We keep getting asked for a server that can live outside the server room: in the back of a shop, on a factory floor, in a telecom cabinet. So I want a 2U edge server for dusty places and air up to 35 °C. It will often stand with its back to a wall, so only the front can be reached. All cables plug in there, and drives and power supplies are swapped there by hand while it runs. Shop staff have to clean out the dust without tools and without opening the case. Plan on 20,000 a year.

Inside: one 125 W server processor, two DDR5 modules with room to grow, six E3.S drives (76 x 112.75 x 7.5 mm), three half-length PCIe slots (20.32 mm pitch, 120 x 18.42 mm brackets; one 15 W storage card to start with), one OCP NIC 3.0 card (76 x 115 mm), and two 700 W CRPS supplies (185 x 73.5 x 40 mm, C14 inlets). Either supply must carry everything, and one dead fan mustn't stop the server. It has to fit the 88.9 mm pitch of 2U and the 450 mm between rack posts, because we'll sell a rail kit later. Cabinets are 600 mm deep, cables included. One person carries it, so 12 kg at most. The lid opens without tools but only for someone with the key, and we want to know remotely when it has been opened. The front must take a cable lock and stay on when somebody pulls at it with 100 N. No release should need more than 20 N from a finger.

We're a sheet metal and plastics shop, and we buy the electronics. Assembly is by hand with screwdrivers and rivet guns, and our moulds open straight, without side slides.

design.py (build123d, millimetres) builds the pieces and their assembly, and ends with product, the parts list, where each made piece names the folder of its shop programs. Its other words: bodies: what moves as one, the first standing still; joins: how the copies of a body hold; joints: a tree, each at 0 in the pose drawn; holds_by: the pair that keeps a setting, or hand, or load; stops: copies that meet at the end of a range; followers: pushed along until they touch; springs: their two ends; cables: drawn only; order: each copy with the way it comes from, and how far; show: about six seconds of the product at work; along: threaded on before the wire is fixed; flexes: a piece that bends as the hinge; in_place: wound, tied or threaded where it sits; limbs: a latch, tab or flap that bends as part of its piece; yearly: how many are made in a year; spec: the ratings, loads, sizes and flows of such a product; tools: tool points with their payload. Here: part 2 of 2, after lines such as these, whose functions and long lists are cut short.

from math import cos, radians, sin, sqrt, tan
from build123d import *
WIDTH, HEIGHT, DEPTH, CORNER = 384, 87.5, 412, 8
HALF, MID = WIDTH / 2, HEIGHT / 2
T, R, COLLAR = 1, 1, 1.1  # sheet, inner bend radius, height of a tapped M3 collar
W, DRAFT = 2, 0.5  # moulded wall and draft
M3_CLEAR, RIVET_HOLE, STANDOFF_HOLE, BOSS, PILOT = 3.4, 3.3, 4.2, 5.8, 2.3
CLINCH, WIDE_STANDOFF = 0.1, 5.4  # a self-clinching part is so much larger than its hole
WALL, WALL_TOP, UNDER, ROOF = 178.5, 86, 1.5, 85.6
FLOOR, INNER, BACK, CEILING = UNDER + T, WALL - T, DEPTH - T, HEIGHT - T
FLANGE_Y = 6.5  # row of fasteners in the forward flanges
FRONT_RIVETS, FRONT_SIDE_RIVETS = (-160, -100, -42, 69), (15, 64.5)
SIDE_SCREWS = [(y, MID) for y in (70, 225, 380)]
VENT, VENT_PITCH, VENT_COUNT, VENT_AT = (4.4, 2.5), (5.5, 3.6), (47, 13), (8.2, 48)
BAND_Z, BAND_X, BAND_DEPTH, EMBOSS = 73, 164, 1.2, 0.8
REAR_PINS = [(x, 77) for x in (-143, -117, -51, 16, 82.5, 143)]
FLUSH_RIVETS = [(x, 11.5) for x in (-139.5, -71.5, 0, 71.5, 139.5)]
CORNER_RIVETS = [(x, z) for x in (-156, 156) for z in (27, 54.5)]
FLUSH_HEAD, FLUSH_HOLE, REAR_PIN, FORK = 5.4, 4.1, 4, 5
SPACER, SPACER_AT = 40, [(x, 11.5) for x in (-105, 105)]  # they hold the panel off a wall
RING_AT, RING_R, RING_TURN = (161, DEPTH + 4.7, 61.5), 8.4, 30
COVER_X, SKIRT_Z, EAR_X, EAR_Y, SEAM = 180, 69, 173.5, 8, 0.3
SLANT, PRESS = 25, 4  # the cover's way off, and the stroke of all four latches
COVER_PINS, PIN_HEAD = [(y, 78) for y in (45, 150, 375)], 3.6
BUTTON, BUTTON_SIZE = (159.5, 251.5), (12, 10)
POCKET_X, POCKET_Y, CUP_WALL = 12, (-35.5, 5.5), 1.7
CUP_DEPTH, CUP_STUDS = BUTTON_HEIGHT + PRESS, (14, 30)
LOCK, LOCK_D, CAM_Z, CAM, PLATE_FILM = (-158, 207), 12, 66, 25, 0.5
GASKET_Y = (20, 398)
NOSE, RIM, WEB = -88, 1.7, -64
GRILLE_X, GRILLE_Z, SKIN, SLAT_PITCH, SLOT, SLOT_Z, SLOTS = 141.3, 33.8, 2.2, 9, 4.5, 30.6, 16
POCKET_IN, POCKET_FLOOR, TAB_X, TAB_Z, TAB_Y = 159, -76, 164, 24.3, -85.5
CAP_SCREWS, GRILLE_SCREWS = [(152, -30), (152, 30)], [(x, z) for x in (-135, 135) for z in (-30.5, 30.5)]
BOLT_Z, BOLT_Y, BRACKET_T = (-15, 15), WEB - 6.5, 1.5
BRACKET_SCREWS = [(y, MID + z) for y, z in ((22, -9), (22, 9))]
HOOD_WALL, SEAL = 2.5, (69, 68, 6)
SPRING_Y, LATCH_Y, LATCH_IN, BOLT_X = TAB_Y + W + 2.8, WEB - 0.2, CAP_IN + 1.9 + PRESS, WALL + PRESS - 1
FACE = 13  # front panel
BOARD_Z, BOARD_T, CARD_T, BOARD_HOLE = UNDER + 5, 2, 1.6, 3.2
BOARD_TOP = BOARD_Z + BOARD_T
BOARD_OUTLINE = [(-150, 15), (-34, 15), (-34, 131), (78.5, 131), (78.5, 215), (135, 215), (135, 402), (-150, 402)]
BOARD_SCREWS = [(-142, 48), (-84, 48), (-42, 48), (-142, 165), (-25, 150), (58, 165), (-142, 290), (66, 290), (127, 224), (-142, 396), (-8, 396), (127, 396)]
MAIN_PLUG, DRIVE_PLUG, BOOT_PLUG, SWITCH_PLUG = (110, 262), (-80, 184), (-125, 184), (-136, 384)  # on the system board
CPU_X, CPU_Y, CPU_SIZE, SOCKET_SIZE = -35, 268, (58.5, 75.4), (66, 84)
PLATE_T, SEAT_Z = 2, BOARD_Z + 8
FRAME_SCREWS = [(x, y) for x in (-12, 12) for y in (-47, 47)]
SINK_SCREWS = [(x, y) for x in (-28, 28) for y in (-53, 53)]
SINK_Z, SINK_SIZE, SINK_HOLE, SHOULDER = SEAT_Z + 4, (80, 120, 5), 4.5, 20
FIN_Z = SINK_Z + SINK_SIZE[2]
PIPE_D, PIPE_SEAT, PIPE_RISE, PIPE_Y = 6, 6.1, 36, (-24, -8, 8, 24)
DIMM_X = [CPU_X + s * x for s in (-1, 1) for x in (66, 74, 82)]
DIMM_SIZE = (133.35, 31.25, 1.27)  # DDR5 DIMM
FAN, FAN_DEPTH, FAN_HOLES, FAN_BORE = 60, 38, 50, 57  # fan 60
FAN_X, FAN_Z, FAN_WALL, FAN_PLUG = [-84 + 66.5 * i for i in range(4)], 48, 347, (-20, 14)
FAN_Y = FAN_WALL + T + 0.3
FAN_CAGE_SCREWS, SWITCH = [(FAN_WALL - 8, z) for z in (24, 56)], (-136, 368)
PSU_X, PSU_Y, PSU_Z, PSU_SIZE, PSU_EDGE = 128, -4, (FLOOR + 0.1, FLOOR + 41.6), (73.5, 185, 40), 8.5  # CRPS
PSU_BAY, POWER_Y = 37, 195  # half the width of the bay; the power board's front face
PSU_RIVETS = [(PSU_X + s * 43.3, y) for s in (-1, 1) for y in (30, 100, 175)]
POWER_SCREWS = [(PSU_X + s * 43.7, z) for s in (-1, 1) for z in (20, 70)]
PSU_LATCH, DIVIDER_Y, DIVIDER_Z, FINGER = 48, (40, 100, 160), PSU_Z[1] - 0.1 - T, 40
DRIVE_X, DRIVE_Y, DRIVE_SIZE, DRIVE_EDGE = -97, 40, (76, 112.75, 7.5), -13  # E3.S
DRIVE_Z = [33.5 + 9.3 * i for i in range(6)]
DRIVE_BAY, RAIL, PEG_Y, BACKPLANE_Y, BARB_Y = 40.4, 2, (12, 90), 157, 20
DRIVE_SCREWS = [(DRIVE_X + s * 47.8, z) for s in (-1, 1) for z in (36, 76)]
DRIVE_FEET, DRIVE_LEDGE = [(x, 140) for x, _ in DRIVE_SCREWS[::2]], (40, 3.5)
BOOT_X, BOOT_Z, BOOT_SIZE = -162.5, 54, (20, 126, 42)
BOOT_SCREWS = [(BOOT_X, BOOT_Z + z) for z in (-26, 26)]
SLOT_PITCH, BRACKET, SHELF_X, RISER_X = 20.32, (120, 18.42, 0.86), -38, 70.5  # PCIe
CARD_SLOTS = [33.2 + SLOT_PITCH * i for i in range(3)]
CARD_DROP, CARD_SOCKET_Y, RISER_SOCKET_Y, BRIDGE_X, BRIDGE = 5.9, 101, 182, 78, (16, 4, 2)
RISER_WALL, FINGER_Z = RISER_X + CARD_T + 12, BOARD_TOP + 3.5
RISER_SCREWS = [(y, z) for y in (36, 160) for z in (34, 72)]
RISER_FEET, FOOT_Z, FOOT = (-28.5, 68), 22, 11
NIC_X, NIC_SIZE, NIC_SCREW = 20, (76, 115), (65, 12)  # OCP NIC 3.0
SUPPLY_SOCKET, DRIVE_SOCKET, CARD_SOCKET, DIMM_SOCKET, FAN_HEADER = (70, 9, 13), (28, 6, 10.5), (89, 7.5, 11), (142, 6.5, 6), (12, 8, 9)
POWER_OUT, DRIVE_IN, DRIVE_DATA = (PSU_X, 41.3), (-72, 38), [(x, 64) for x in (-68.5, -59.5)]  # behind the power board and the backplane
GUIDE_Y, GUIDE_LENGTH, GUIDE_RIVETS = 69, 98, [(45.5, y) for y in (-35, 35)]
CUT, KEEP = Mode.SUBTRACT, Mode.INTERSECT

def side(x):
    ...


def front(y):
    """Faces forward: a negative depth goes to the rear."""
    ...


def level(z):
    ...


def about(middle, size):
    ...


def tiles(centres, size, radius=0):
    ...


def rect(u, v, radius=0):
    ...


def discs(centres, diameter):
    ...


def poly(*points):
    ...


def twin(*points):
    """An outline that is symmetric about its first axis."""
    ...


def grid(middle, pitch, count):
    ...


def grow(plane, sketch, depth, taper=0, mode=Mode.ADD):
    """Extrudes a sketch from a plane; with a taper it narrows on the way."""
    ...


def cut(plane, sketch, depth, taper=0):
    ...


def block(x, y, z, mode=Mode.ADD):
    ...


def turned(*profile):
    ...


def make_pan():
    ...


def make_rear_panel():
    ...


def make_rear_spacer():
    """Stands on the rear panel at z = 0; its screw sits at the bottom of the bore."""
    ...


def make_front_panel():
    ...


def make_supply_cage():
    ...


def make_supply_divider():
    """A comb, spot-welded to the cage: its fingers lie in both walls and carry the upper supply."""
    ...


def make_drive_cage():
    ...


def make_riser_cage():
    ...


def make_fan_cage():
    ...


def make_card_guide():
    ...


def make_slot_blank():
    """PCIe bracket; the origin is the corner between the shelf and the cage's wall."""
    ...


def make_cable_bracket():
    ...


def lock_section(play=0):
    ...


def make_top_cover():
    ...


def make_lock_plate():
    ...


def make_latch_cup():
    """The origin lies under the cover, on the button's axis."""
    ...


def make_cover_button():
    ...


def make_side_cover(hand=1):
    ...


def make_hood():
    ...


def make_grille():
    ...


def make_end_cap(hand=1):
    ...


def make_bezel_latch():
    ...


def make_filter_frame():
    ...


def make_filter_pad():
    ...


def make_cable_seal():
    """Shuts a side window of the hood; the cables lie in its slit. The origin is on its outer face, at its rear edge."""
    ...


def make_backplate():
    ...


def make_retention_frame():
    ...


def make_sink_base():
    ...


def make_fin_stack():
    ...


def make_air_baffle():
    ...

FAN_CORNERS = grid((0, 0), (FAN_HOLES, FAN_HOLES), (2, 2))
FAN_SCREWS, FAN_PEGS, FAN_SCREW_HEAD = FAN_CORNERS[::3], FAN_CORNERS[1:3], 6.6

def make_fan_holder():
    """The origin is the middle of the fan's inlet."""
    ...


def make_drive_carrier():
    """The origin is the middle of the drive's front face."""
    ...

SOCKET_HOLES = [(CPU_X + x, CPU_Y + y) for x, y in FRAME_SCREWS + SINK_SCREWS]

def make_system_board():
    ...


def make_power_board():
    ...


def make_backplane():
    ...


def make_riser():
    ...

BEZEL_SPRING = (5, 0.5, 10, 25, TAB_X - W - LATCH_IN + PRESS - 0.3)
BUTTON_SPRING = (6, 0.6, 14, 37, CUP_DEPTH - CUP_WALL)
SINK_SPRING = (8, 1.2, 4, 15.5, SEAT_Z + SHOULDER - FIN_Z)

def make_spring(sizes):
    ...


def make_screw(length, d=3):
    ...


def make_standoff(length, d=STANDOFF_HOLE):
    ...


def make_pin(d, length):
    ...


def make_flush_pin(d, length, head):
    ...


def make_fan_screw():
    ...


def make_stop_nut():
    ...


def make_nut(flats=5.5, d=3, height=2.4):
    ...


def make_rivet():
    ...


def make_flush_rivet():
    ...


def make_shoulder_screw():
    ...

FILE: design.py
def make_edge_socket(size, slot, depth):
    """Stands on z = 0, along x, with a funnel round its slot."""
    with BuildPart() as socket:
        grow(level(0), tiles([(0, 0)], size[:2]), size[2])
        cut(level(size[2]), tiles([(0, 0)], slot), -depth)
        cut(level(size[2]), tiles([(0, 0)], (slot[0] + 2.4, slot[1] + 2.4)), -1.2, 45)
    return socket.part

def make_dimm_socket():
    half = DIMM_SIZE[0] / 2
    with BuildPart() as socket:
        add(make_edge_socket(DIMM_SOCKET, (2 * half + 0.3, 1.5), 4))
        for s in (-1, 1):  # latches
            grow(front(2), poly(*[(s * (half + x), z) for x, z in ((1.5, 6), (3, 6), (3, 22), (1.5, 22), (-0.6, 18), (-0.6, 16.6), (1.5, 16.6))]), 4)
    return socket.part


def make_dimm():
    length, height, t = DIMM_SIZE
    with BuildPart() as dimm:
        grow(front(t / 2), rect(about(0, length), (0, height)) - tiles([(s * length / 2, 16.2) for s in (-1, 1)], (4.2, 3.4)), t)
        grow(front(1.6), tiles(grid((0, 18), (12, 12.5), (10, 2)), (10, 10.5)), 3.2)
    return dimm.part


def make_cpu_socket():
    with BuildPart() as socket:
        grow(level(BOARD_TOP), tiles([(0, 0)], SOCKET_SIZE, 2), 5)
        cut(level(SEAT_Z - 2), tiles([(0, 0)], (CPU_SIZE[0] + 0.2, CPU_SIZE[1] + 0.2)), 2)
    return socket.part


def make_processor():
    with BuildPart() as cpu:
        grow(level(SEAT_Z), tiles([(0, 0)], CPU_SIZE), -2)
        grow(level(SEAT_Z), tiles([(0, 0)], (52, 68), 2), SINK_Z - SEAT_Z)
    return cpu.part


def make_heat_pipe():
    x = SINK_SIZE[0] / 2
    with BuildPart() as pipe:
        with BuildLine(Plane.XZ) as path:
            Line((-x, 0), (x, 0))
            ThreePointArc((x, 0), (x + PIPE_RISE / 2, PIPE_RISE / 2), (x, PIPE_RISE))
            Line((x, PIPE_RISE), (-x - 2, PIPE_RISE))
        with BuildSketch(side(-x)):
            Circle(PIPE_D / 2)
        sweep(path=path.line)
    return pipe.part


def make_fan_frame():
    with BuildPart() as frame:
        for y in (0, FAN_DEPTH - 4):
            grow(front(y), tiles([(0, 0)], (FAN, FAN), 4) - discs(FAN_CORNERS, 4.3), -4)
        grow(front(0), discs([(0, 0)], FAN - 0.4), -FAN_DEPTH)
        block(about(FAN_PLUG[0], 8), about(FAN_PLUG[1], 4), (BOARD_TOP + 3 - FAN_Z, -18))  # plug
        cut(front(0), discs([(0, 0)], FAN_BORE), -FAN_DEPTH)
        grow(front(FAN_DEPTH), discs([(0, 0)], 30) + tiles([(0, 0)], (FAN_BORE + 1, 2.5)) + tiles([(0, 0)], (2.5, FAN_BORE + 1)), 6)
    return frame.part


def make_fan_rotor():
    with BuildPart() as rotor:
        grow(front(1), discs([(0, 0)], 30), -30.6)
        for i in range(7):
            with Locations(Pos(0, 15, 0) * Rot(0, 360 / 7 * i, 0) * Pos(0, 0, 18) * Rot(0, 0, 55)):
                Box(26, 1.2, 20)
        grow(front(0), discs([(0, 0)], FAN_BORE - 1.6), -FAN_DEPTH, mode=KEEP)
    return rotor.part


def make_supply():
    """The origin is the middle of the lower front edge."""
    width, length, height = PSU_SIZE
    x = width / 2
    with BuildPart() as supply:
        grow(front(0), rect((-x, x), (0, height), 1), -length)
        block((-32, 32), (length, length + 11), about(PSU_EDGE, CARD_T))
        cut(front(0), discs([(-17, height / 2)], 35) - discs([(-17, height / 2)], 15), -3)
        cut(front(0), tiles([(16, height / 2)], (16.3, 24.25), 1.5), -18)  # C14
        grow(front(18), tiles([(14, height / 2 - 7), (14, height / 2 + 7)], (4, 2)), 14)
        grow(front(18), tiles([(18, height / 2)], (4, 2)), 17)  # the earth pin makes first
        grow(level(height / 2 - 3), rect((-x + 0.5, 4), (-26, 4), 4) - rect((-x + 3.5, 1), (-22, 0), 1) & rect((-x, x), (-30, 0.5)), 6)  # handle
        block((x - 5, x), (0, PSU_LATCH), about(height / 2, 11), CUT)
    return supply.part


def make_supply_latch():
    x = PSU_SIZE[0] / 2
    with BuildPart() as latch:
        grow(level(PSU_SIZE[2] / 2 - 5), poly((x - 0.8, PSU_LATCH), (x - 0.8, -2), (x - 3, -6), (x - 3, -16), (x, -16), (x, 11.3), (x + 1.5, 11.3),
                                              (x + 1.5, 12.5), (x, 18), (x, PSU_LATCH)), 10)
    return latch.part


def make_drive():
    width, length, height = DRIVE_SIZE
    with BuildPart() as drive:
        grow(front(0), tiles([(0, 0)], (width, height), 0.8), 7.5 - length)
        block(about(DRIVE_EDGE, 23.9), (length - 7.5, length), about(0, CARD_T))
        for s in (-1, 1):
            cut(side(s * width / 2), discs([(y, 0) for y in PEG_Y], 3), -s * 3)
    return drive.part


def make_controller():
    """Low-profile PCIe card on a full-height bracket, about the bracket's origin."""
    edge, z = RISER_X - 3.5 - SHELF_X, about(-CARD_DROP, 1.57)
    with BuildPart() as card:
        add(make_slot_blank())
        block((edge - 68.9, edge - 8.3), (0.5, 168), z)
        block((edge - 9, edge), about(CARD_SOCKET_Y - FACE - 2 * T, 84.3), z)
        grow(level(z[1]), tiles(grid((edge - 38, 85), (4, 1), (11, 1)), (1.2, 60)), 12)
        block((edge - 52, edge - 26), (156, 168), (z[1], z[1] + 6))
    return card.part


def make_network_card():
    width, length = NIC_SIZE
    z = about(BOARD_Z + BOARD_T / 2, 1.57)
    with BuildPart() as card:
        grow(level(z[0]), twin((0, width / 2), (length - 8, width / 2), (length - 8, 32.5), (length, 32.5)).rotate(Axis.Z, 90), 1.57)
        grow(front(0), rect(about(0, width + 4), (6, 19.8)) + rect((0, NIC_SCREW[0] - NIC_X + 4), about(NIC_SCREW[1], 8))
             - discs([(NIC_SCREW[0] - NIC_X, NIC_SCREW[1])], M3_CLEAR), T)
        block((-34, 34), (0, 22), (z[1], 19.6))
        cut(front(-T), tiles(grid((0, 13.5), (16.5, 1), (4, 1)), (11.9, 6.8)) + tiles(grid((0, 17.5), (16.5, 1), (4, 1)), (6.3, 2)), -16)  # RJ45
        grow(level(z[1]), tiles(grid((0, 65), (4, 1), (11, 1)), (1.2, 50)), 10)
    return card.part


def make_network_socket():
    with BuildPart() as socket:
        add(Rot(90, 0, 0) * make_edge_socket((70, 5.6, 9.5), (65.4, 1.8), 7))
        block((-34, 34), (0, 4), (BOARD_T / 2, 2.8))  # tails on the board
    return socket.part


def make_boot_device():
    width, length, height = BOOT_SIZE
    screws = [(0, z - BOOT_Z) for _, z in BOOT_SCREWS]
    with BuildPart() as boot:
        grow(front(0), tiles([(0, 0)], (width, height)), -length)
        grow(front(0), tiles([(0, 0)], (width, height + 19)) - discs(screws, 3), -3)
        grow(front(0), tiles([(-4.8, 0), (4.8, 0)], (8.8, height - 2), 1), 9)  # two M.2 carriers
    return boot.part


def make_switch():
    with BuildPart() as switch:
        grow(level(0), tiles([(0, 0)], (9.8, 9.8), 0.5), -16)
        grow(level(0), tiles([(0, 0)], (13, 13), 0.5), 0.5)
        grow(front(2), poly((-5.6, -T - 0.1), (5.6, -T - 0.1), (4.9, -6), (-4.9, -6)), 4)  # barbs
        cut(level(0.5), discs([(0, 0)], 4.2), -10)
    return switch.part


def make_lock_barrel():
    with BuildPart() as barrel:
        grow(level(0), discs([(0, 0)], 13.6), 0.6)
        grow(level(0), lock_section(), CAM_Z + 1.2 - HEIGHT)
        cut(level(0.6), discs([(0, 0)], 7), -HEIGHT)
    return barrel.part


def make_lock_plug():
    with BuildPart() as plug:
        grow(level(0.4), discs([(0, 0)], 6.9), CAM_Z - HEIGHT - 2)
        cut(level(0.4), discs([(0, 0)], 6.1) - discs([(0, 0)], 3.8), -6)
    return plug.part


def make_lock_cam():
    with BuildPart() as cam:
        grow(level(CAM_Z - 1 - HEIGHT), discs([(0, 0)], 10) + rect((-3, 3), (-CAM, 0), 1) - discs([(0, 0)], 6.9), 2)
    return cam.part


def make_gasket():
    with BuildPart() as gasket:
        grow(level(0), tiles([(0, 0)], (296, 6)), -1.3)  # squeezed by a third
    return gasket.part


def make_key():
    """The origin is the middle of the eye."""
    with BuildPart() as key:
        with BuildSketch(front(0.8)):
            Polygon((-9, -20), (9, -20), (9, 0.5), (5.5, 4.2), (-5.5, 4.2), (-9, 0.5), align=None)
            Rectangle(6.5, 4.5, mode=CUT)
            add(tiles([(x, z - 0.8 * (i // 3 % 2)) for i, (x, z) in enumerate(grid((0, -10), (1.9, 4.2), (8, 3)))], (1, 3.2)), mode=CUT)
        extrude(amount=1.6)
        grow(level(-19), discs([(0, 0)], 6), -11)
        cut(level(-30), discs([(0, 0)], 4), 6)
    return key.part


def make_key_ring():
    with BuildPart() as ring:
        Torus(RING_R, 0.4, rotation=(90, 0, 0))
    return ring.part


def at(x, y, z, way):
    """The place of a piece whose z axis points this way."""
    turn = {"+x": (0, 90, 0), "-x": (0, -90, 0), "+y": (-90, 0, 0), "-y": (90, 0, 0), "+z": (0, 0, 0), "-z": (180, 0, 0)}
    return Location((x, y, z), turn[way])


HANDS = ((-1, "-x"), (1, "+x"))
BEZEL, CPU = Pos(0, 0, MID), Pos(CPU_X, CPU_Y, 0)

if __name__ == "__main__":
    screw, short_screw, tapping_screw, rivet, flush_rivet = make_screw(6), make_screw(5), make_screw(9.5, 2.9), make_rivet(), make_flush_rivet()
    board_standoff, socket_standoff, riser_standoff = make_standoff(5), make_standoff(10, WIDE_STANDOFF), make_standoff(12)
    rear_pin, cover_pin, stud, nut = make_flush_pin(REAR_PIN, 6, FLUSH_HEAD), make_flush_pin(3, 6, PIN_HEAD), make_pin(3, 8), make_stop_nut()
    guide, blank, bracket, latch, cup, button = make_card_guide(), make_slot_blank(), make_cable_bracket(), make_bezel_latch(), make_latch_cup(), make_cover_button()
    bezel_spring, button_spring, sink_spring = make_spring(BEZEL_SPRING), make_spring(BUTTON_SPRING), make_spring(SINK_SPRING)
    holder, fan_frame, fan_rotor, carrier, drive, supply = make_fan_holder(), make_fan_frame(), make_fan_rotor(), make_drive_carrier(), make_drive(), make_supply()
    dimm, dimm_socket, pipe, sink_screw, gasket, key = make_dimm(), make_dimm_socket(), make_heat_pipe(), make_shoulder_screw(), make_gasket(), make_key()
    supply_socket, drive_socket = make_edge_socket(SUPPLY_SOCKET, (64.4, 1.9), 10), make_edge_socket(DRIVE_SOCKET, (24.2, 1.85), 6.25)
    card_socket, fan_header = make_edge_socket(CARD_SOCKET, (84.6, 1.8), 7.5), make_edge_socket(FAN_HEADER, (8.3, 4.3), 6)
    supply_latch, fan_screw, seal, washer = make_supply_latch(), make_fan_screw(), make_cable_seal(), turned((1.6, 0), (3.5, 0), (3.5, 0.5), (1.6, 0.5))
    spacer = make_rear_spacer()
    assembly = Compound(children=[
        Pos() * make_pan(),  # Pan-1
        *[Pos(x, y, UNDER) * board_standoff for x, y in BOARD_SCREWS + DRIVE_FEET],  # Board standoff

        Pos() * make_rear_panel(),  # Rear panel-1
        *[at(x, DEPTH - BAND_DEPTH, z, "-y") * rear_pin for x, z in REAR_PINS],  # Rear pin
        *[at(x, DEPTH, z, "+y") * flush_rivet for x, z in FLUSH_RIVETS],  # Flush rivet
        *[at(x, DEPTH, z, "+y") * rivet for x, z in CORNER_RIVETS],  # Rivet
        Pos() * make_front_panel(),  # Front panel-1
        *[at(-WALL, FLANGE_Y, z, "-x") * rivet for z in FRONT_SIDE_RIVETS],  # Rivet
        *[at(x, FLANGE_Y, UNDER, "-z") * rivet for x in FRONT_RIVETS],  # Rivet
        Pos() * make_supply_cage(),  # Supply cage-1
        Pos() * make_supply_divider(),  # Supply divider-1
        *[at(x, y, UNDER, "-z") * rivet for x, y in PSU_RIVETS],  # Rivet
        *[Pos(NIC_X, GUIDE_Y) * Rot(0, 0, turn) * guide for turn in (180, 0)],  # Card guide
        *[at(NIC_X + s * x, GUIDE_Y + y, UNDER, "-z") * rivet for s in (-1, 1) for x, y in GUIDE_RIVETS],  # Rivet

        at(0, POWER_Y + CARD_T, 0, "-y") * make_power_board(),  # Power board-1
        *[at(PSU_X, POWER_Y, z + PSU_EDGE, "-y") * supply_socket for z in PSU_Z],  # Supply socket
        *[at(x, POWER_Y + CARD_T, z, "+y") * screw for x, z in POWER_SCREWS],  # Screw
        Pos(0, 0, BOARD_Z) * make_system_board(),  # System board-1
        CPU * make_cpu_socket(),  # Processor socket-1
        *[Pos(x, CPU_Y, BOARD_TOP) * Rot(0, 0, 90) * dimm_socket for x in DIMM_X],  # Memory socket
        *[Pos(x + FAN_PLUG[0], FAN_Y + FAN_PLUG[1], BOARD_TOP) * fan_header for x in FAN_X],  # Fan header
        Pos(NIC_X, BOARD_OUTLINE[2][1], BOARD_Z + BOARD_T / 2) * make_network_socket(),  # Network socket-1
        Pos(RISER_X + CARD_T / 2, RISER_SOCKET_Y, BOARD_TOP) * Rot(0, 0, 90) * card_socket,  # Card socket-1
        CPU * Pos(0, 0, BOARD_Z - PLATE_T) * make_backplate(),  # Backplate-1
        *[Pos(x, y, BOARD_Z - PLATE_T) * socket_standoff for x, y in SOCKET_HOLES],  # Socket standoff
        CPU * make_processor(),  # Processor-1
        CPU * Pos(0, 0, SEAT_Z) * make_retention_frame(),  # Retention frame-1
        *[CPU * Pos(x, y, SEAT_Z + T) * screw for x, y in FRAME_SCREWS],  # Screw
        *[Pos(x, y, BOARD_TOP) * screw for x, y in BOARD_SCREWS],  # Screw
        CPU * Pos(0, 0, SINK_Z) * make_sink_base(),  # Sink base-1
        CPU * Pos(0, 0, FIN_Z) * make_fin_stack(),  # Fin stack-1
        *[CPU * Pos(0, y, FIN_Z) * Rot(0, 0, 180 * i) * pipe for i, y in enumerate(PIPE_Y)],  # Heat pipe
        *[CPU * Pos(x, y, FIN_Z) * sink_spring for x, y in SINK_SCREWS],  # Sink spring
        *[CPU * Pos(x, y, SEAT_Z) * sink_screw for x, y in SINK_SCREWS],  # Sink screw
        *[Pos(x, CPU_Y, BOARD_TOP + 2) * Rot(0, 0, 90) * dimm for x in DIMM_X[::3]],  # Memory module
        Pos() * make_fan_cage(),  # Fan cage-1
        *[at(s * WALL, y, z, way) * short_screw for s, way in HANDS for y, z in FAN_CAGE_SCREWS],  # Short screw
        Pos(*SWITCH, ROOF) * make_switch(),  # Intrusion switch-1
        Pos(*SWITCH, CEILING - 9) * make_pin(4, 9),  # Switch plunger-1
        *[Pos(x, FAN_Y, FAN_Z) * holder for x in FAN_X],  # Fan holder
        *[Pos(x, FAN_Y, FAN_Z) * fan_frame for x in FAN_X],  # Fan
        *[Pos(x, FAN_Y, FAN_Z) * fan_rotor for x in FAN_X],  # Fan rotor
        *[at(x + u, FAN_Y + FAN_DEPTH + W, FAN_Z + v, "+y") * fan_screw for x in FAN_X for u, v in FAN_SCREWS],  # Fan screw
        Pos() * make_drive_cage(),  # Drive cage-1
        at(0, BACKPLANE_Y + CARD_T, 0, "-y") * make_backplane(),  # Backplane-1
        *[at(DRIVE_X + DRIVE_EDGE, BACKPLANE_Y, z, "-y") * drive_socket for z in DRIVE_Z],  # Drive socket
        *[at(x, BACKPLANE_Y + CARD_T, z, "+y") * screw for x, z in DRIVE_SCREWS],  # Screw
        *[Pos(x, y, BOARD_TOP + T) * screw for x, y in DRIVE_FEET],  # Screw
        *[at(x, FACE, z, "-y") * short_screw for x, z in DRIVE_SCREWS + BOOT_SCREWS],  # Short screw
        Pos(BOOT_X, FACE + T, BOOT_Z) * make_boot_device(),  # Boot device-1
        Pos() * make_riser_cage(),  # Riser cage-1
        *[at(RISER_WALL, y, z, "-x") * riser_standoff for y, z in RISER_SCREWS],  # Riser standoff
        side(RISER_X).location * make_riser(),  # Riser-1
        *[at(RISER_X, CARD_SOCKET_Y, z - CARD_DROP, "-x") * Rot(0, 0, 90) * card_socket for z in CARD_SLOTS],  # Card socket
        *[at(RISER_X, y, z, "-x") * screw for y, z in RISER_SCREWS],  # Screw
        Pos(SHELF_X, FACE + 2 * T, CARD_SLOTS[0]) * make_controller(),  # Storage controller-1
        *[Pos(SHELF_X, FACE + 2 * T, z) * blank for z in CARD_SLOTS[1:]],  # Slot blank
        *[at(SHELF_X - BRACKET[2], FLANGE_Y, z, "-x") * short_screw for z in CARD_SLOTS],  # Short screw
        *[Pos(x, FLANGE_Y, FOOT_Z + T) * short_screw for x in RISER_FEET],  # Short screw
        Pos(NIC_X, FACE) * make_network_card(),  # Network card-1
        *[at(NIC_SCREW[0], FACE - T, NIC_SCREW[1], "-y") * short_screw],  # Short screw
        Pos() * make_air_baffle(),  # Air baffle-1
        *[Pos(DRIVE_X, DRIVE_Y, z) * carrier for z in DRIVE_Z],  # Drive carrier
        *[Pos(DRIVE_X, DRIVE_Y, z) * drive for z in DRIVE_Z],  # Drive
        *[Pos(PSU_X, PSU_Y, z) * supply for z in PSU_Z],  # Power supply
        *[Pos(PSU_X, PSU_Y, z) * supply_latch for z in PSU_Z],  # Supply latch
        *[Pos(x, 0, MID) * bracket for x in (-WALL - BRACKET_T, WALL)],  # Cable bracket
        *[at(s * (WALL + BRACKET_T), y, z, way) * short_screw for s, way in HANDS for y, z in BRACKET_SCREWS],  # Short screw
        Pos() * make_top_cover(),  # Top cover-1
        *[at(-s * COVER_X, y, z, way) * cover_pin for s, way in HANDS for y, z in COVER_PINS],  # Cover pin
        *[at(s * BUTTON[0], BUTTON[1] + y, HEIGHT, "-z") * stud for s in (-1, 1) for y in CUP_STUDS],  # Cup stud
        *[at(s * BUTTON[0], BUTTON[1] + y, CEILING - CUP_WALL, "-z") * nut for s in (-1, 1) for y in CUP_STUDS],  # Cup nut
        *[Pos(s * BUTTON[0], BUTTON[1], CEILING) * cup for s in (-1, 1)],  # Latch cup
        *[Pos(s * BUTTON[0], BUTTON[1], CEILING - CUP_DEPTH) * button_spring for s in (-1, 1)],  # Button spring
        *[Pos(s * BUTTON[0], BUTTON[1], CEILING) * Rot(0, 0, 90 - 90 * s) * button for s in (-1, 1)],  # Cover button
        Pos() * make_lock_plate(),  # Lock plate-1
        Pos(*LOCK, HEIGHT) * make_lock_barrel(),  # Lock barrel-1
        Pos(*LOCK, HEIGHT) * make_lock_plug(),  # Lock plug-1
        Pos(*LOCK, HEIGHT) * make_lock_cam(),  # Lock cam-1
        at(*LOCK, CEILING, "-z") * make_nut(14, LOCK_D, 2.5),  # Lock nut-1
        *[Pos(0, y, CEILING) * gasket for y in GASKET_Y],  # Gasket
        Pos() * make_side_cover(-1),  # Left side cover-1
        Pos() * make_side_cover(1),  # Right side cover-1
        *[at(s * (WALL + W), y, z, way) * washer for s, way in HANDS for y, z in SIDE_SCREWS],  # Washer
        *[at(s * (WALL + W + 0.5), y, z, way) * screw for s, way in HANDS for y, z in SIDE_SCREWS],  # Screw
        *[at(x, DEPTH, z, "+y") * spacer for x, z in SPACER_AT],  # Rear spacer
        *[at(x, DEPTH + W, z, "+y") * screw for x, z in SPACER_AT],  # Screw
        BEZEL * make_hood(),  # Hood-1
        BEZEL * make_grille(),  # Grille-1
        BEZEL * make_end_cap(-1),  # Left end cap-1
        BEZEL * make_end_cap(1),  # Right end cap-1
        *[BEZEL * Rot(0, 90 - 90 * s, 0) * latch for s in (-1, 1)],  # Bezel latch
        *[at(s * (LATCH_IN - PRESS + 0.15), SPRING_Y, MID, way) * bezel_spring for s, way in HANDS],  # Bezel spring
        *[at(x, WEB + W, MID + z, "+y") * tapping_screw for x, z in GRILLE_SCREWS + [(s * x, z) for s in (-1, 1) for x, z in CAP_SCREWS]],  # Bezel screw
        BEZEL * make_filter_frame(),  # Filter frame-1
        BEZEL * make_filter_pad(),  # Filter pad-1
        *[BEZEL * Rot(0, 90 - 90 * s, 0) * Pos(HALF - HOOD_WALL, EAR_Y) * Rot(0, 0, -DRAFT) * seal for s in (-1, 1)],  # Cable seal
        Pos(*RING_AT) * Rot(0, 0, RING_TURN) * make_key_ring(),  # Key ring-1
        *[Pos(RING_AT[0] + s * 2.1, RING_AT[1] + s * 1.2, RING_AT[2] - 9.1) * Rot(tilt, lean, 0) * key for s, tilt, lean in ((-1, 2, 0), (1, 5.5, -19))],  # Key
    ])


def copies(piece, first, last=None):
    """Copies first to last of a piece, or 1 to first."""
    return [f"{piece}-{i}" for i in (range(first, last + 1) if last else range(1, first + 1))]


def made(piece, material, finish, **more):
    return {piece: {"folder": piece.lower().replace(" ", "_"), "material": material, "finish": finish, **more}}


def bought(piece, name, finish=None, grams=None, material=None, **more):
    entry = {"bought": name, "finish": finish, "grams": grams, "material": material, **more}
    return {piece: {key: value for key, value in entry.items() if value}}


def thread(male, d, pitch, start, end):
    return {"male": male, "d": d, "pitch": pitch, "from": start, "to": end}


def put(names, way=None, travel=30):
    return {"put": [names] if isinstance(names, str) else names, **({"from": way, "travel": travel} if way else {})}


def group(name, steps, way, travel):
    return [{"group": name, "steps": steps}, put("@" + name, way, travel)]


def slide(name, on, point, axis, stroke, **more):
    return {"name": name, "type": "slide", "on": on, "moves": name, "at": list(point), "axis": axis, "range": [0, stroke], **more}


def cable(d, *points):
    return {"d": d, "finish": "black rubber", "through": [["frame", list(point), way] for point, way in points]}


UP, DOWN, LEFT, RIGHT, AHEAD, BEHIND = [0, 0, 1], [0, 0, -1], [-1, 0, 0], [1, 0, 0], [0, -1, 0], [0, 1, 0]
COVER_WAY = [0, cos(radians(SLANT)), sin(radians(SLANT))]
STEEL, PLASTIC, BLACK, GREY = "galvanised steel DX51D", "PC-ABS V0", "#242426 plastic", "#9b9b9d plastic"
HARD_STRIP, ACETAL = "stainless spring steel 301", "acetal (POM)"
SIDES = ((1, -1, "left"), (2, 1, "right"))
FAN_NAME, LOCK_NAME = "fan 60 x 38 12 V 15 W 50 CFM 600 Pa with blind-mate plug, float 1", "tubular cam lock 12 x 20, cam 25"
SUPPLY_NAME = "CRPS power supply 700 W, 100 to 240 V in, 12.2 V out, with C14 inlet and latch, air in at the handle"
SWITCH_NAME = "snap-in plunger switch 10 x 10, 30 V 0.1 A"
BEZEL_OFF, COVER_OFF = {"left latch": PRESS, "right latch": PRESS}, {"left button": PRESS, "right button": PRESS}
BEZEL_STROKE, COVER_STROKE, CARRIER_FLEX, SUPPLY_FLEX = 260, 220, 5.5, 3
PLUG_Y = BACKPLANE_Y + CARD_T + 9

product = {
    "name": "2U edge rack server",
    "yearly": 20000,
    "pieces": {key: value for entry in [
        *[made(piece, STEEL, "zinc steel") for piece in ("Pan", "Rear panel", "Front panel", "Supply cage", "Supply divider", "Drive cage", "Riser cage",
                                                          "Fan cage", "Cable bracket", "Slot blank", "Backplate")],
        made("Top cover", STEEL, "#242426 paint"), made("Retention frame", HARD_STRIP, "stainless steel"),
        made("Card guide", "aluminium 6063-T6", "aluminium"), made("Sink base", "copper", "nickel"), made("Fin stack", "aluminium 1050-H14", "nickel"),
        *[made(piece, PLASTIC, BLACK) for piece in ("Hood", "Grille", "Left end cap", "Right end cap", "Filter frame", "Left side cover",
                                                    "Right side cover", "Rear spacer", "Latch cup", "Air baffle", "Fan holder", "Drive carrier")],
        made("Bezel latch", PLASTIC, GREY), made("Cover button", ACETAL, GREY), made("Lock plate", "PC V0", BLACK),
        made("Filter pad", "foam", "#1a1a1a foam"), made("Cable seal", "foam", "#1a1a1a foam"),
        *[made(piece, "spring steel", "steel") for piece in ("Bezel spring", "Button spring", "Sink spring")],
        *[made(piece, "FR4", "green") for piece in ("System board", "Power board", "Backplane", "Riser")],
        bought("Screw", "ISO7045 M3x6"), bought("Short screw", "ISO7045 M3x5"),  # both have a locking patch
        bought("Bezel screw", "TAPPING 2.9x9.5"), bought("Cup nut", "ISO10511 M3"), bought("Washer", "ISO7089 M3"),
        bought("Fan screw", "countersunk self-tapping fan screw 4.8 x 8", "zinc steel", 1, "steel", threads=[thread(True, 4.8, -1.6, [0, 0, -1], [0, 0, -8])]),
        bought("Board standoff", "STANDOFF M3x5"), bought("Riser standoff", "STANDOFF M3x12"),
        bought("Socket standoff", "self-clinching standoff M3 x 10, 5.4 across", "zinc steel", 1.2, "steel", threads=[thread(False, 3, 0.5, [0, 0, 10], [0, 0, 0])]),
        bought("Cup stud", "STUD M3x8", "#242426 paint"),
        bought("Rivet", "steel blind rivet 3.2 x 6, dome, zinc steel, grip 0.5 to 3", "zinc steel", 0.6, "mild steel", set=True),
        bought("Flush rivet", "countersunk rivet 4 x 5", "zinc steel", 0.5, "mild steel", set=True),
        bought("Rear pin", "self-clinching flush pin 4 x 6, head 5.4", "zinc steel", 0.7, "steel"),
        bought("Cover pin", "self-clinching flush pin 3 x 6, head 3.6", "zinc steel", 0.3, "steel"),
        bought("Sink screw", "heat sink shoulder screw 4 x 20, M3, head 8.4", "steel", 3.5, "steel", threads=[thread(True, 3, 0.5, [0, 0, 0], [0, 0, -5])]),
        bought("Heat pipe", "heat pipe 6 x 220", "nickel", 22, "copper"),
        bought("Processor", "16-core server processor 125 W, LGA 4844", "nickel", 95, "copper lid on laminate"),  # grease on its lid is not drawn
        bought("Processor socket", "processor socket LGA 4844", "black plastic", 30, "LCP"),
        bought("Memory module", "DDR5 registered DIMM 32 GB 6 W", "dark green plastic", 20, "FR4"),
        bought("Memory socket", "DDR5 DIMM socket 288 pins with latches", "black plastic", 9, "LCP"),
        bought("Card socket", "PCIe x16 card edge connector", "black plastic", 8, "LCP"),
        bought("Drive socket", "EDSFF 1C card edge connector", "black plastic", 2, "LCP"),
        bought("Supply socket", "CRPS card edge connector 2 x 25, 60 A", "black plastic", 14, "LCP"),
        bought("Network socket", "OCP 4C+ straddle card edge connector", "black plastic", 5, "LCP"),
        bought("Fan header", "blind-mate fan header, 4 pins, 3 A", "white plastic", 1, "LCP"),
        bought("Fan", FAN_NAME, "black plastic", 75, "PBT-GF30"), bought("Fan rotor", FAN_NAME, "dark grey plastic", 45, "PBT-GF30"),
        bought("Power supply", SUPPLY_NAME, "zinc steel", 850, "steel"), bought("Supply latch", SUPPLY_NAME, "steel", 5, "spring steel", flexible=True),
        bought("Drive", "E3.S NVMe drive 12 V 12 W", "aluminium", 100, "aluminium"),
        bought("Storage controller", "PCIe storage controller card 15 W", "dark green plastic", 160, "FR4"),
        bought("Network card", "OCP NIC 3.0 card, four RJ45, 6 W", "dark green plastic", 100, "FR4"),
        bought("Boot device", "boot device with two M.2 drives 10 W", "zinc steel", 210, "steel",
               threads=[thread(False, 3, 0.5, [0, 0, z - BOOT_Z], [0, 3, z - BOOT_Z]) for _, z in BOOT_SCREWS]),
        bought("Intrusion switch", SWITCH_NAME, "black plastic", 2, "PA6"), bought("Switch plunger", SWITCH_NAME, "white plastic", 0.2, ACETAL),
        bought("Lock barrel", LOCK_NAME, "black paint", 8, "zinc", threads=[thread(True, LOCK_D, 1, [0, 0, 0], [0, 0, -20])]),
        bought("Lock plug", LOCK_NAME, "blackened steel", 5, "zinc"), bought("Lock cam", LOCK_NAME, "zinc steel", 2, "steel"),
        bought("Lock nut", LOCK_NAME, "zinc steel", 1, "steel", threads=[thread(False, LOCK_D, 1, [0, 0, 0], [0, 0, 2.5])]),
        bought("Gasket", "soft self-adhesive fabric-over-foam EMI gasket 6 x 1.3, 25 N a metre", "grey fabric", 1, "foam"),
        bought("Key", "tubular key 6 for the cam lock", "nickel", 6, "brass"), bought("Key ring", "wire key ring 17", "nickel", 0.2, "spring steel"),
    ] for key, value in entry.items()},
    "bodies": {
        "frame": ["Pan-1"],
        "bezel": ["Hood-1", "Grille-1", "Left end cap-1", "Right end cap-1", "Filter frame-1", "Filter pad-1", *copies("Cable seal", 2),
                  *copies("Bezel screw", 8), *copies("Bezel spring", 2)],
        "cover": ["Top cover-1", "Lock plate-1", "Lock barrel-1", "Lock nut-1", *copies("Cover pin", 6), *copies("Cup stud", 4), *copies("Cup nut", 4),
                  *copies("Latch cup", 2), *copies("Button spring", 2), *copies("Gasket", 2)],
        "lock": ["Lock plug-1", "Lock cam-1"], "plunger": ["Switch plunger-1"],
        **{f"{hand} latch": [f"Bezel latch-{i}"] for i, _, hand in SIDES},
        **{f"{hand} button": [f"Cover button-{i}"] for i, _, hand in SIDES},
        **{f"supply {i}": [f"Power supply-{i}"] for i in (1, 2)},
        **{f"supply latch {i}": [f"Supply latch-{i}"] for i in (1, 2)},
        **{f"drive {i}": [f"Drive carrier-{i}", f"Drive-{i}"] for i in range(1, 7)},
        **{f"fan {i}": [f"Fan-{i}", f"Fan holder-{i}", *copies("Fan screw", 2 * i - 1, 2 * i)] for i in range(1, 5)},
        **{f"rotor {i}": [f"Fan rotor-{i}"] for i in range(1, 5)},
    },

    "joins": [[copy, base, how] for base, how, names in [
        ("Pan-1", "press", copies("Board standoff", 14)), ("Rear panel-1", "press", copies("Rear pin", 6)),
        ("Backplate-1", "press", copies("Socket standoff", 8)), ("Riser cage-1", "press", copies("Riser standoff", 4)),
        ("Top cover-1", "press", copies("Cover pin", 6) + copies("Cup stud", 4)), ("Top cover-1", "glue", ["Lock plate-1", *copies("Gasket", 2)]),
        ("System board-1", "solder", ["Processor socket-1", "Network socket-1", "Card socket-1", *copies("Memory socket", 6), *copies("Fan header", 4)]),
        ("Power board-1", "solder", copies("Supply socket", 2)), ("Backplane-1", "solder", copies("Drive socket", 6)),
        ("Riser-1", "solder", copies("Card socket", 2, 4)),
        ("Sink base-1", "solder", ["Fin stack-1", *copies("Heat pipe", 4)]), ("Fin stack-1", "solder", copies("Heat pipe", 4)),
        ("Memory socket-1", "snap", ["Memory module-1"]), ("Memory socket-4", "snap", ["Memory module-2"]),
        ("Fan cage-1", "snap", ["Intrusion switch-1"]), ("System board-1", "rests", ["Air baffle-1"]),
        ("Hood-1", "snap", ["Filter frame-1"]), ("Filter frame-1", "glue", ["Filter pad-1"]), ("Hood-1", "glue", copies("Cable seal", 2)),
        ("Supply cage-1", "weld", ["Supply divider-1"]),  # spot welds
        ("Key ring-1", "linked", copies("Key", 2)),  # the ring is also linked through the rear panel's bridge
        *[(f"Drive carrier-{i}", "snap", [f"Drive-{i}"]) for i in range(1, 7)],  # a hand spreads the rails, and their pegs drop in
    ] for copy in names],

    "joints": [
        slide("bezel", "frame", (0, WEB, MID), AHEAD, BEZEL_STROKE, comes_out=True, after=BEZEL_OFF),
        slide("cover", "frame", (0, DEPTH / 2, HEIGHT), COVER_WAY, COVER_STROKE, comes_out=True, after=COVER_OFF, holds_by=["Cover button-1", "Pan-1"]),
        *[slide(f"{hand} latch", "bezel", (s * TAB_X, POCKET_FLOOR, MID), [-s, 0, 0], PRESS) for _, s, hand in SIDES],
        *[slide(f"{hand} button", "cover", (s * BUTTON[0], BUTTON[1], CEILING), DOWN, PRESS) for _, s, hand in SIDES],
        {"name": "lock", "type": "hinge", "on": "cover", "moves": "lock", "at": [*LOCK, HEIGHT], "axis": DOWN, "range": [0, 90],
         "holds_by": ["Lock plug-1", "Lock barrel-1"]},  # by its tumblers, which are not drawn
        slide("plunger", "frame", (*SWITCH, ROOF), UP, 3),
        *[slide(f"supply {i}", "frame", (PSU_X, 0, z + 20), AHEAD, 200, comes_out=True,
                after={**BEZEL_OFF, "bezel": BEZEL_STROKE, f"supply latch {i}": SUPPLY_FLEX}) for i, z in enumerate(PSU_Z, 1)],
        *[{"name": f"supply latch {i}", "type": "hinge", "on": f"supply {i}", "moves": f"supply latch {i}", "axis": DOWN, "range": [0, SUPPLY_FLEX],
           "at": [PSU_X + PSU_SIZE[0] / 2 - 0.4, PSU_Y + PSU_LATCH, z + 20], "flexes": f"Supply latch-{i}"} for i, z in enumerate(PSU_Z, 1)],
        *[slide(f"drive {i}", "frame", (DRIVE_X, DRIVE_Y, z), AHEAD, 145, comes_out=True,
                after={**BEZEL_OFF, "bezel": BEZEL_STROKE, f"drive latch {i}": CARRIER_FLEX}) for i, z in enumerate(DRIVE_Z, 1)],
        *[slide(f"fan {i}", "frame", (x, FAN_Y + FAN_DEPTH / 2, FAN_Z), UP, 78, comes_out=True, lifts_off=True, after={**COVER_OFF, "cover": COVER_STROKE})
          for i, x in enumerate(FAN_X, 1)],
        *[{"name": f"rotor {i}", "type": "hinge", "on": f"fan {i}", "moves": f"rotor {i}", "at": [x, FAN_Y, FAN_Z], "axis": BEHIND}
          for i, x in enumerate(FAN_X, 1)],
    ],
    "limbs": [
        *[{"name": f"drive latch {i}", "of": f"Drive carrier-{i}", "box": [[36, -39, -4], [43, -4.2, 4]], "at": [DRIVE_X + 39.1, DRIVE_Y - 4.2, z], "axis": DOWN,
           "range": [0, CARRIER_FLEX]} for i, z in enumerate(DRIVE_Z, 1)],
    ],
    "stops": [
        {"joint": "cover", "at": 0, "between": ["Cover pin-1", "Pan-1"]},
        {"joint": "bezel", "at": 0, "between": ["Hood-1", "Cable bracket-1"]},
        *[{"joint": f"fan {i}", "at": 0, "between": [f"Fan-{i}", f"Fan header-{i}"]} for i in range(1, 5)],
        *[{"joint": f"{hand} latch", "at": end, "between": [f"Bezel latch-{i}", f"{hand.title()} end cap-1"]} for i, _, hand in SIDES for end in (0, PRESS)],
        *[{"joint": f"{hand} button", "at": end, "between": [f"Cover button-{i}", other]}
          for i, _, hand in SIDES for end, other in ((0, "Top cover-1"), (PRESS, f"Latch cup-{i}"))],
    ],
    "followers": [{"joint": "plunger", "between": ["Switch plunger-1", "Top cover-1"], "toward": 1}],
    "springs": [
        *[{"copy": f"Bezel spring-{i}", "from": ["bezel", [s * (LATCH_IN - PRESS + 0.15), SPRING_Y, MID]],
           "to": [f"{hand} latch", [s * (TAB_X - W - 0.15), SPRING_Y, MID]]} for i, s, hand in SIDES],
        *[{"copy": f"Button spring-{i}", "from": ["cover", [s * BUTTON[0], BUTTON[1], CEILING - CUP_DEPTH]],
           "to": [f"{hand} button", [s * BUTTON[0], BUTTON[1], CEILING - CUP_WALL]]} for i, s, hand in SIDES],
    ],
    "cables": [  # each ends in a latching plug, which is not drawn
        cable(12, ((PSU_X, POWER_Y + CARD_T + 12, POWER_OUT[1]), BEHIND), ((*MAIN_PLUG, BOARD_TOP + 12), DOWN)),
        cable(6, ((DRIVE_IN[0], PLUG_Y, DRIVE_IN[1]), BEHIND), ((*DRIVE_PLUG, BOARD_TOP + 9), DOWN)),
        *[cable(4, ((x, PLUG_Y, z), BEHIND), ((-15, 205 - 6 * i, 50), RIGHT), ((34 - 12 * i, FACE + 2 * T + 168, CARD_SLOTS[0] - 2), AHEAD))
          for i, (x, z) in enumerate(DRIVE_DATA)],
        cable(4, ((BOOT_X, FACE + T + BOOT_SIZE[1], BOOT_Z), BEHIND), ((BOOT_X, PLUG_Y, BOOT_Z - 4), BEHIND), ((*BOOT_PLUG, BOARD_TOP + 9), DOWN)),
        *[cable(1.2, ((SWITCH[0] + s, SWITCH[1], ROOF - 16), DOWN), ((SWITCH_PLUG[0] + s, SWITCH_PLUG[1], BOARD_TOP + 6), DOWN)) for s in (-1, 1)],
    ],
    "spec": {
        "size": [WIDTH, None, HEIGHT], "grams": 10000, "watts": 300, "ambient": 35,
        "mates": [["Drive-1", "E3.S"], ["Supply cage-1", "CRPS bay"], ["Power supply-1", "C14"], ["Front panel-1", "OCP NIC bay"],
                  ["Network card-1", "OCP NIC"], ["Slot blank-1", "PCIe bracket"], ["Fan holder-1", "fan 60 seat"], ["Memory module-1", "DIMM"]],
        "swap": {"pull": AHEAD, "grip": "Drive carrier-6", "release": "drive latch 6", "tools": False},  # with the bezel off; supplies likewise
        "air": {"in": AHEAD, "watts": 300, "rise": 15, "inlet": 35},
        "flows": [{"of": "air", "in": [SLAT_PITCH / 2, NOSE, MID + 20], "out": [VENT_AT[0], BACK + T / 2, VENT_AT[1]]}],
    },
    "order": [
        put("Pan-1"), put(copies("Board standoff", 14), DOWN),
        *group("rear", [put("Rear panel-1"), put(copies("Rear pin", 6), BEHIND)], BEHIND, 30),
        put(copies("Flush rivet", 5) + copies("Rivet", 4), BEHIND),
        *group("supplies", [put("Supply cage-1"), put("Supply divider-1", LEFT, 85)], UP, 90), put("Front panel-1", UP, 90), put(copies("Rivet", 5, 6), LEFT),
        put(copies("Card guide", 2), UP, 90), put(copies("Rivet", 7, 20), DOWN),
        {"group": "power", "steps": [put("Power board-1"), put(copies("Supply socket", 2), AHEAD)]},
        {"put": ["@power"], "path": [[0, 15, 0], [0, 0, 90]]}, put(copies("Screw", 4), BEHIND),
        {"group": "board", "steps": [
            put("System board-1"), put(["Processor socket-1", "Card socket-1", *copies("Memory socket", 6), *copies("Fan header", 4)], UP),
            put("Network socket-1", AHEAD),
            *group("backplate", [put("Backplate-1"), put(copies("Socket standoff", 8), DOWN)], DOWN, 30),
            put("Processor-1", UP), put("Retention frame-1", UP), put(copies("Screw", 5, 8), UP)]},
        {"put": ["@board"], "path": [[0, 2.5, 0], [0, 0, 90]]}, put(copies("Screw", 9, 20), UP),
        *group("sink", [put("Sink base-1"), put("Fin stack-1", UP), put(["Heat pipe-1", "Heat pipe-3"], RIGHT, 90),
                        put(["Heat pipe-2", "Heat pipe-4"], LEFT, 90)], UP, 90),
        put(copies("Sink spring", 4), UP, 70), put(copies("Sink screw", 4), UP, 80), put(copies("Memory module", 2), UP, 80),
        put("Fan cage-1", UP, 90), put(copies("Short screw", 2), LEFT), put(copies("Short screw", 3, 4), RIGHT),
        put(["Intrusion switch-1", "Switch plunger-1"], UP),
        *[step for i in range(1, 5) for step in group(f"fan {i}", [
            put(f"Fan holder-{i}"), put([f"Fan-{i}", f"Fan rotor-{i}"], AHEAD), put(copies("Fan screw", 2 * i - 1, 2 * i), BEHIND)], UP, 80)],
        *group("drives", [put("Drive cage-1"), *group("backplane", [put("Backplane-1"), put(copies("Drive socket", 6), AHEAD)], BEHIND, 30),
                          put(copies("Screw", 21, 24), BEHIND)], UP, 85),
        put(copies("Screw", 25, 26), UP, 85),
        {"put": ["Boot device-1"], "path": [[0, 12, 0], [0, 0, 70]]}, put(copies("Short screw", 5, 10), AHEAD),
        *group("riser", [put("Riser cage-1"), put(copies("Riser standoff", 4), RIGHT),
                         *group("riser board", [put("Riser-1"), put(copies("Card socket", 2, 4), LEFT)], LEFT, 130), put(copies("Screw", 27, 30), LEFT),
                         put(["Storage controller-1", *copies("Slot blank", 2)], LEFT, 130), put(copies("Short screw", 11, 13), LEFT)], UP, 80),
        put(copies("Short screw", 14, 15), UP, 70), put("Network card-1", AHEAD, 130), put("Short screw-16", AHEAD), put("Air baffle-1", UP, 85),
        *[step for i in range(1, 7) for step in group(f"drive {i}", [put(f"Drive carrier-{i}"), put(f"Drive-{i}", BEHIND, 100)], AHEAD, 160)],
        *[put([f"Power supply-{i}", f"Supply latch-{i}"], AHEAD, 200) for i in (1, 2)],
        put("Cable bracket-1", LEFT), put("Cable bracket-2", RIGHT), put(copies("Short screw", 17, 18), LEFT), put(copies("Short screw", 19, 20), RIGHT),
        # Pins and studs are clinched before the cover is coated. The latches of cover and bezel ride over their ramps on the way in
        *group("cover", [
            put("Top cover-1"), put(copies("Cover pin", 3), RIGHT), put(copies("Cover pin", 4, 6), LEFT), put(copies("Cup stud", 4), UP),
            put(["Lock barrel-1", "Lock plug-1"], UP), put("Lock nut-1", DOWN, 8), put("Lock cam-1", DOWN), put("Lock plate-1", UP), put(copies("Gasket", 2), DOWN),
            *[step for i in (1, 2) for step in group(f"cup {i}", [put(f"Latch cup-{i}"), put(f"Button spring-{i}", UP), put(f"Cover button-{i}", UP)], DOWN, 40)],
            put(copies("Cup nut", 4), DOWN)], COVER_WAY, 120),
        put("Left side cover-1", LEFT), put("Right side cover-1", RIGHT), put(copies("Washer", 3), LEFT), put(copies("Washer", 4, 6), RIGHT),
        put(copies("Screw", 31, 33), LEFT), put(copies("Screw", 34, 36), RIGHT),
        put(copies("Rear spacer", 2), BEHIND), put(copies("Screw", 37, 38), BEHIND, 50),
        *group("bezel", [
            put("Hood-1"), put("Grille-1", AHEAD),
            *[step for i, _, hand in SIDES for step in group(f"{hand} cap", [
                put(f"{hand.title()} end cap-1"), put(f"Bezel latch-{i}", BEHIND), put(f"Bezel spring-{i}", BEHIND)], AHEAD, 30)],
            put(copies("Bezel screw", 8), BEHIND, 80), put(copies("Cable seal", 2), BEHIND, 80),
            *group("filter", [put("Filter frame-1"), put("Filter pad-1", AHEAD)], BEHIND, 85)], AHEAD, 90),
        {"put": ["Key ring-1"], "in_place": "threaded"}, {"put": ["Key-1"], "along": "Key ring-1"}, {"put": ["Key-2"], "along": "Key ring-1"},
    ],
    "show": [
        {"move": BEZEL_OFF, "seconds": 0.5}, {"move": {"bezel": BEZEL_STROKE}, "seconds": 1},
        {"move": {**COVER_OFF, "drive latch 6": CARRIER_FLEX, "supply latch 2": SUPPLY_FLEX}, "seconds": 0.4},
        {"move": {"cover": COVER_STROKE}, "seconds": 1},
        {"move": {f"rotor {i}": 1440 for i in range(1, 5)}, "light": True, "seconds": 1.5, "steady": True},
        {"move": {"drive 6": 90, "supply 2": 120, "fan 2": 70}, "seconds": 1.2},
    ],
}
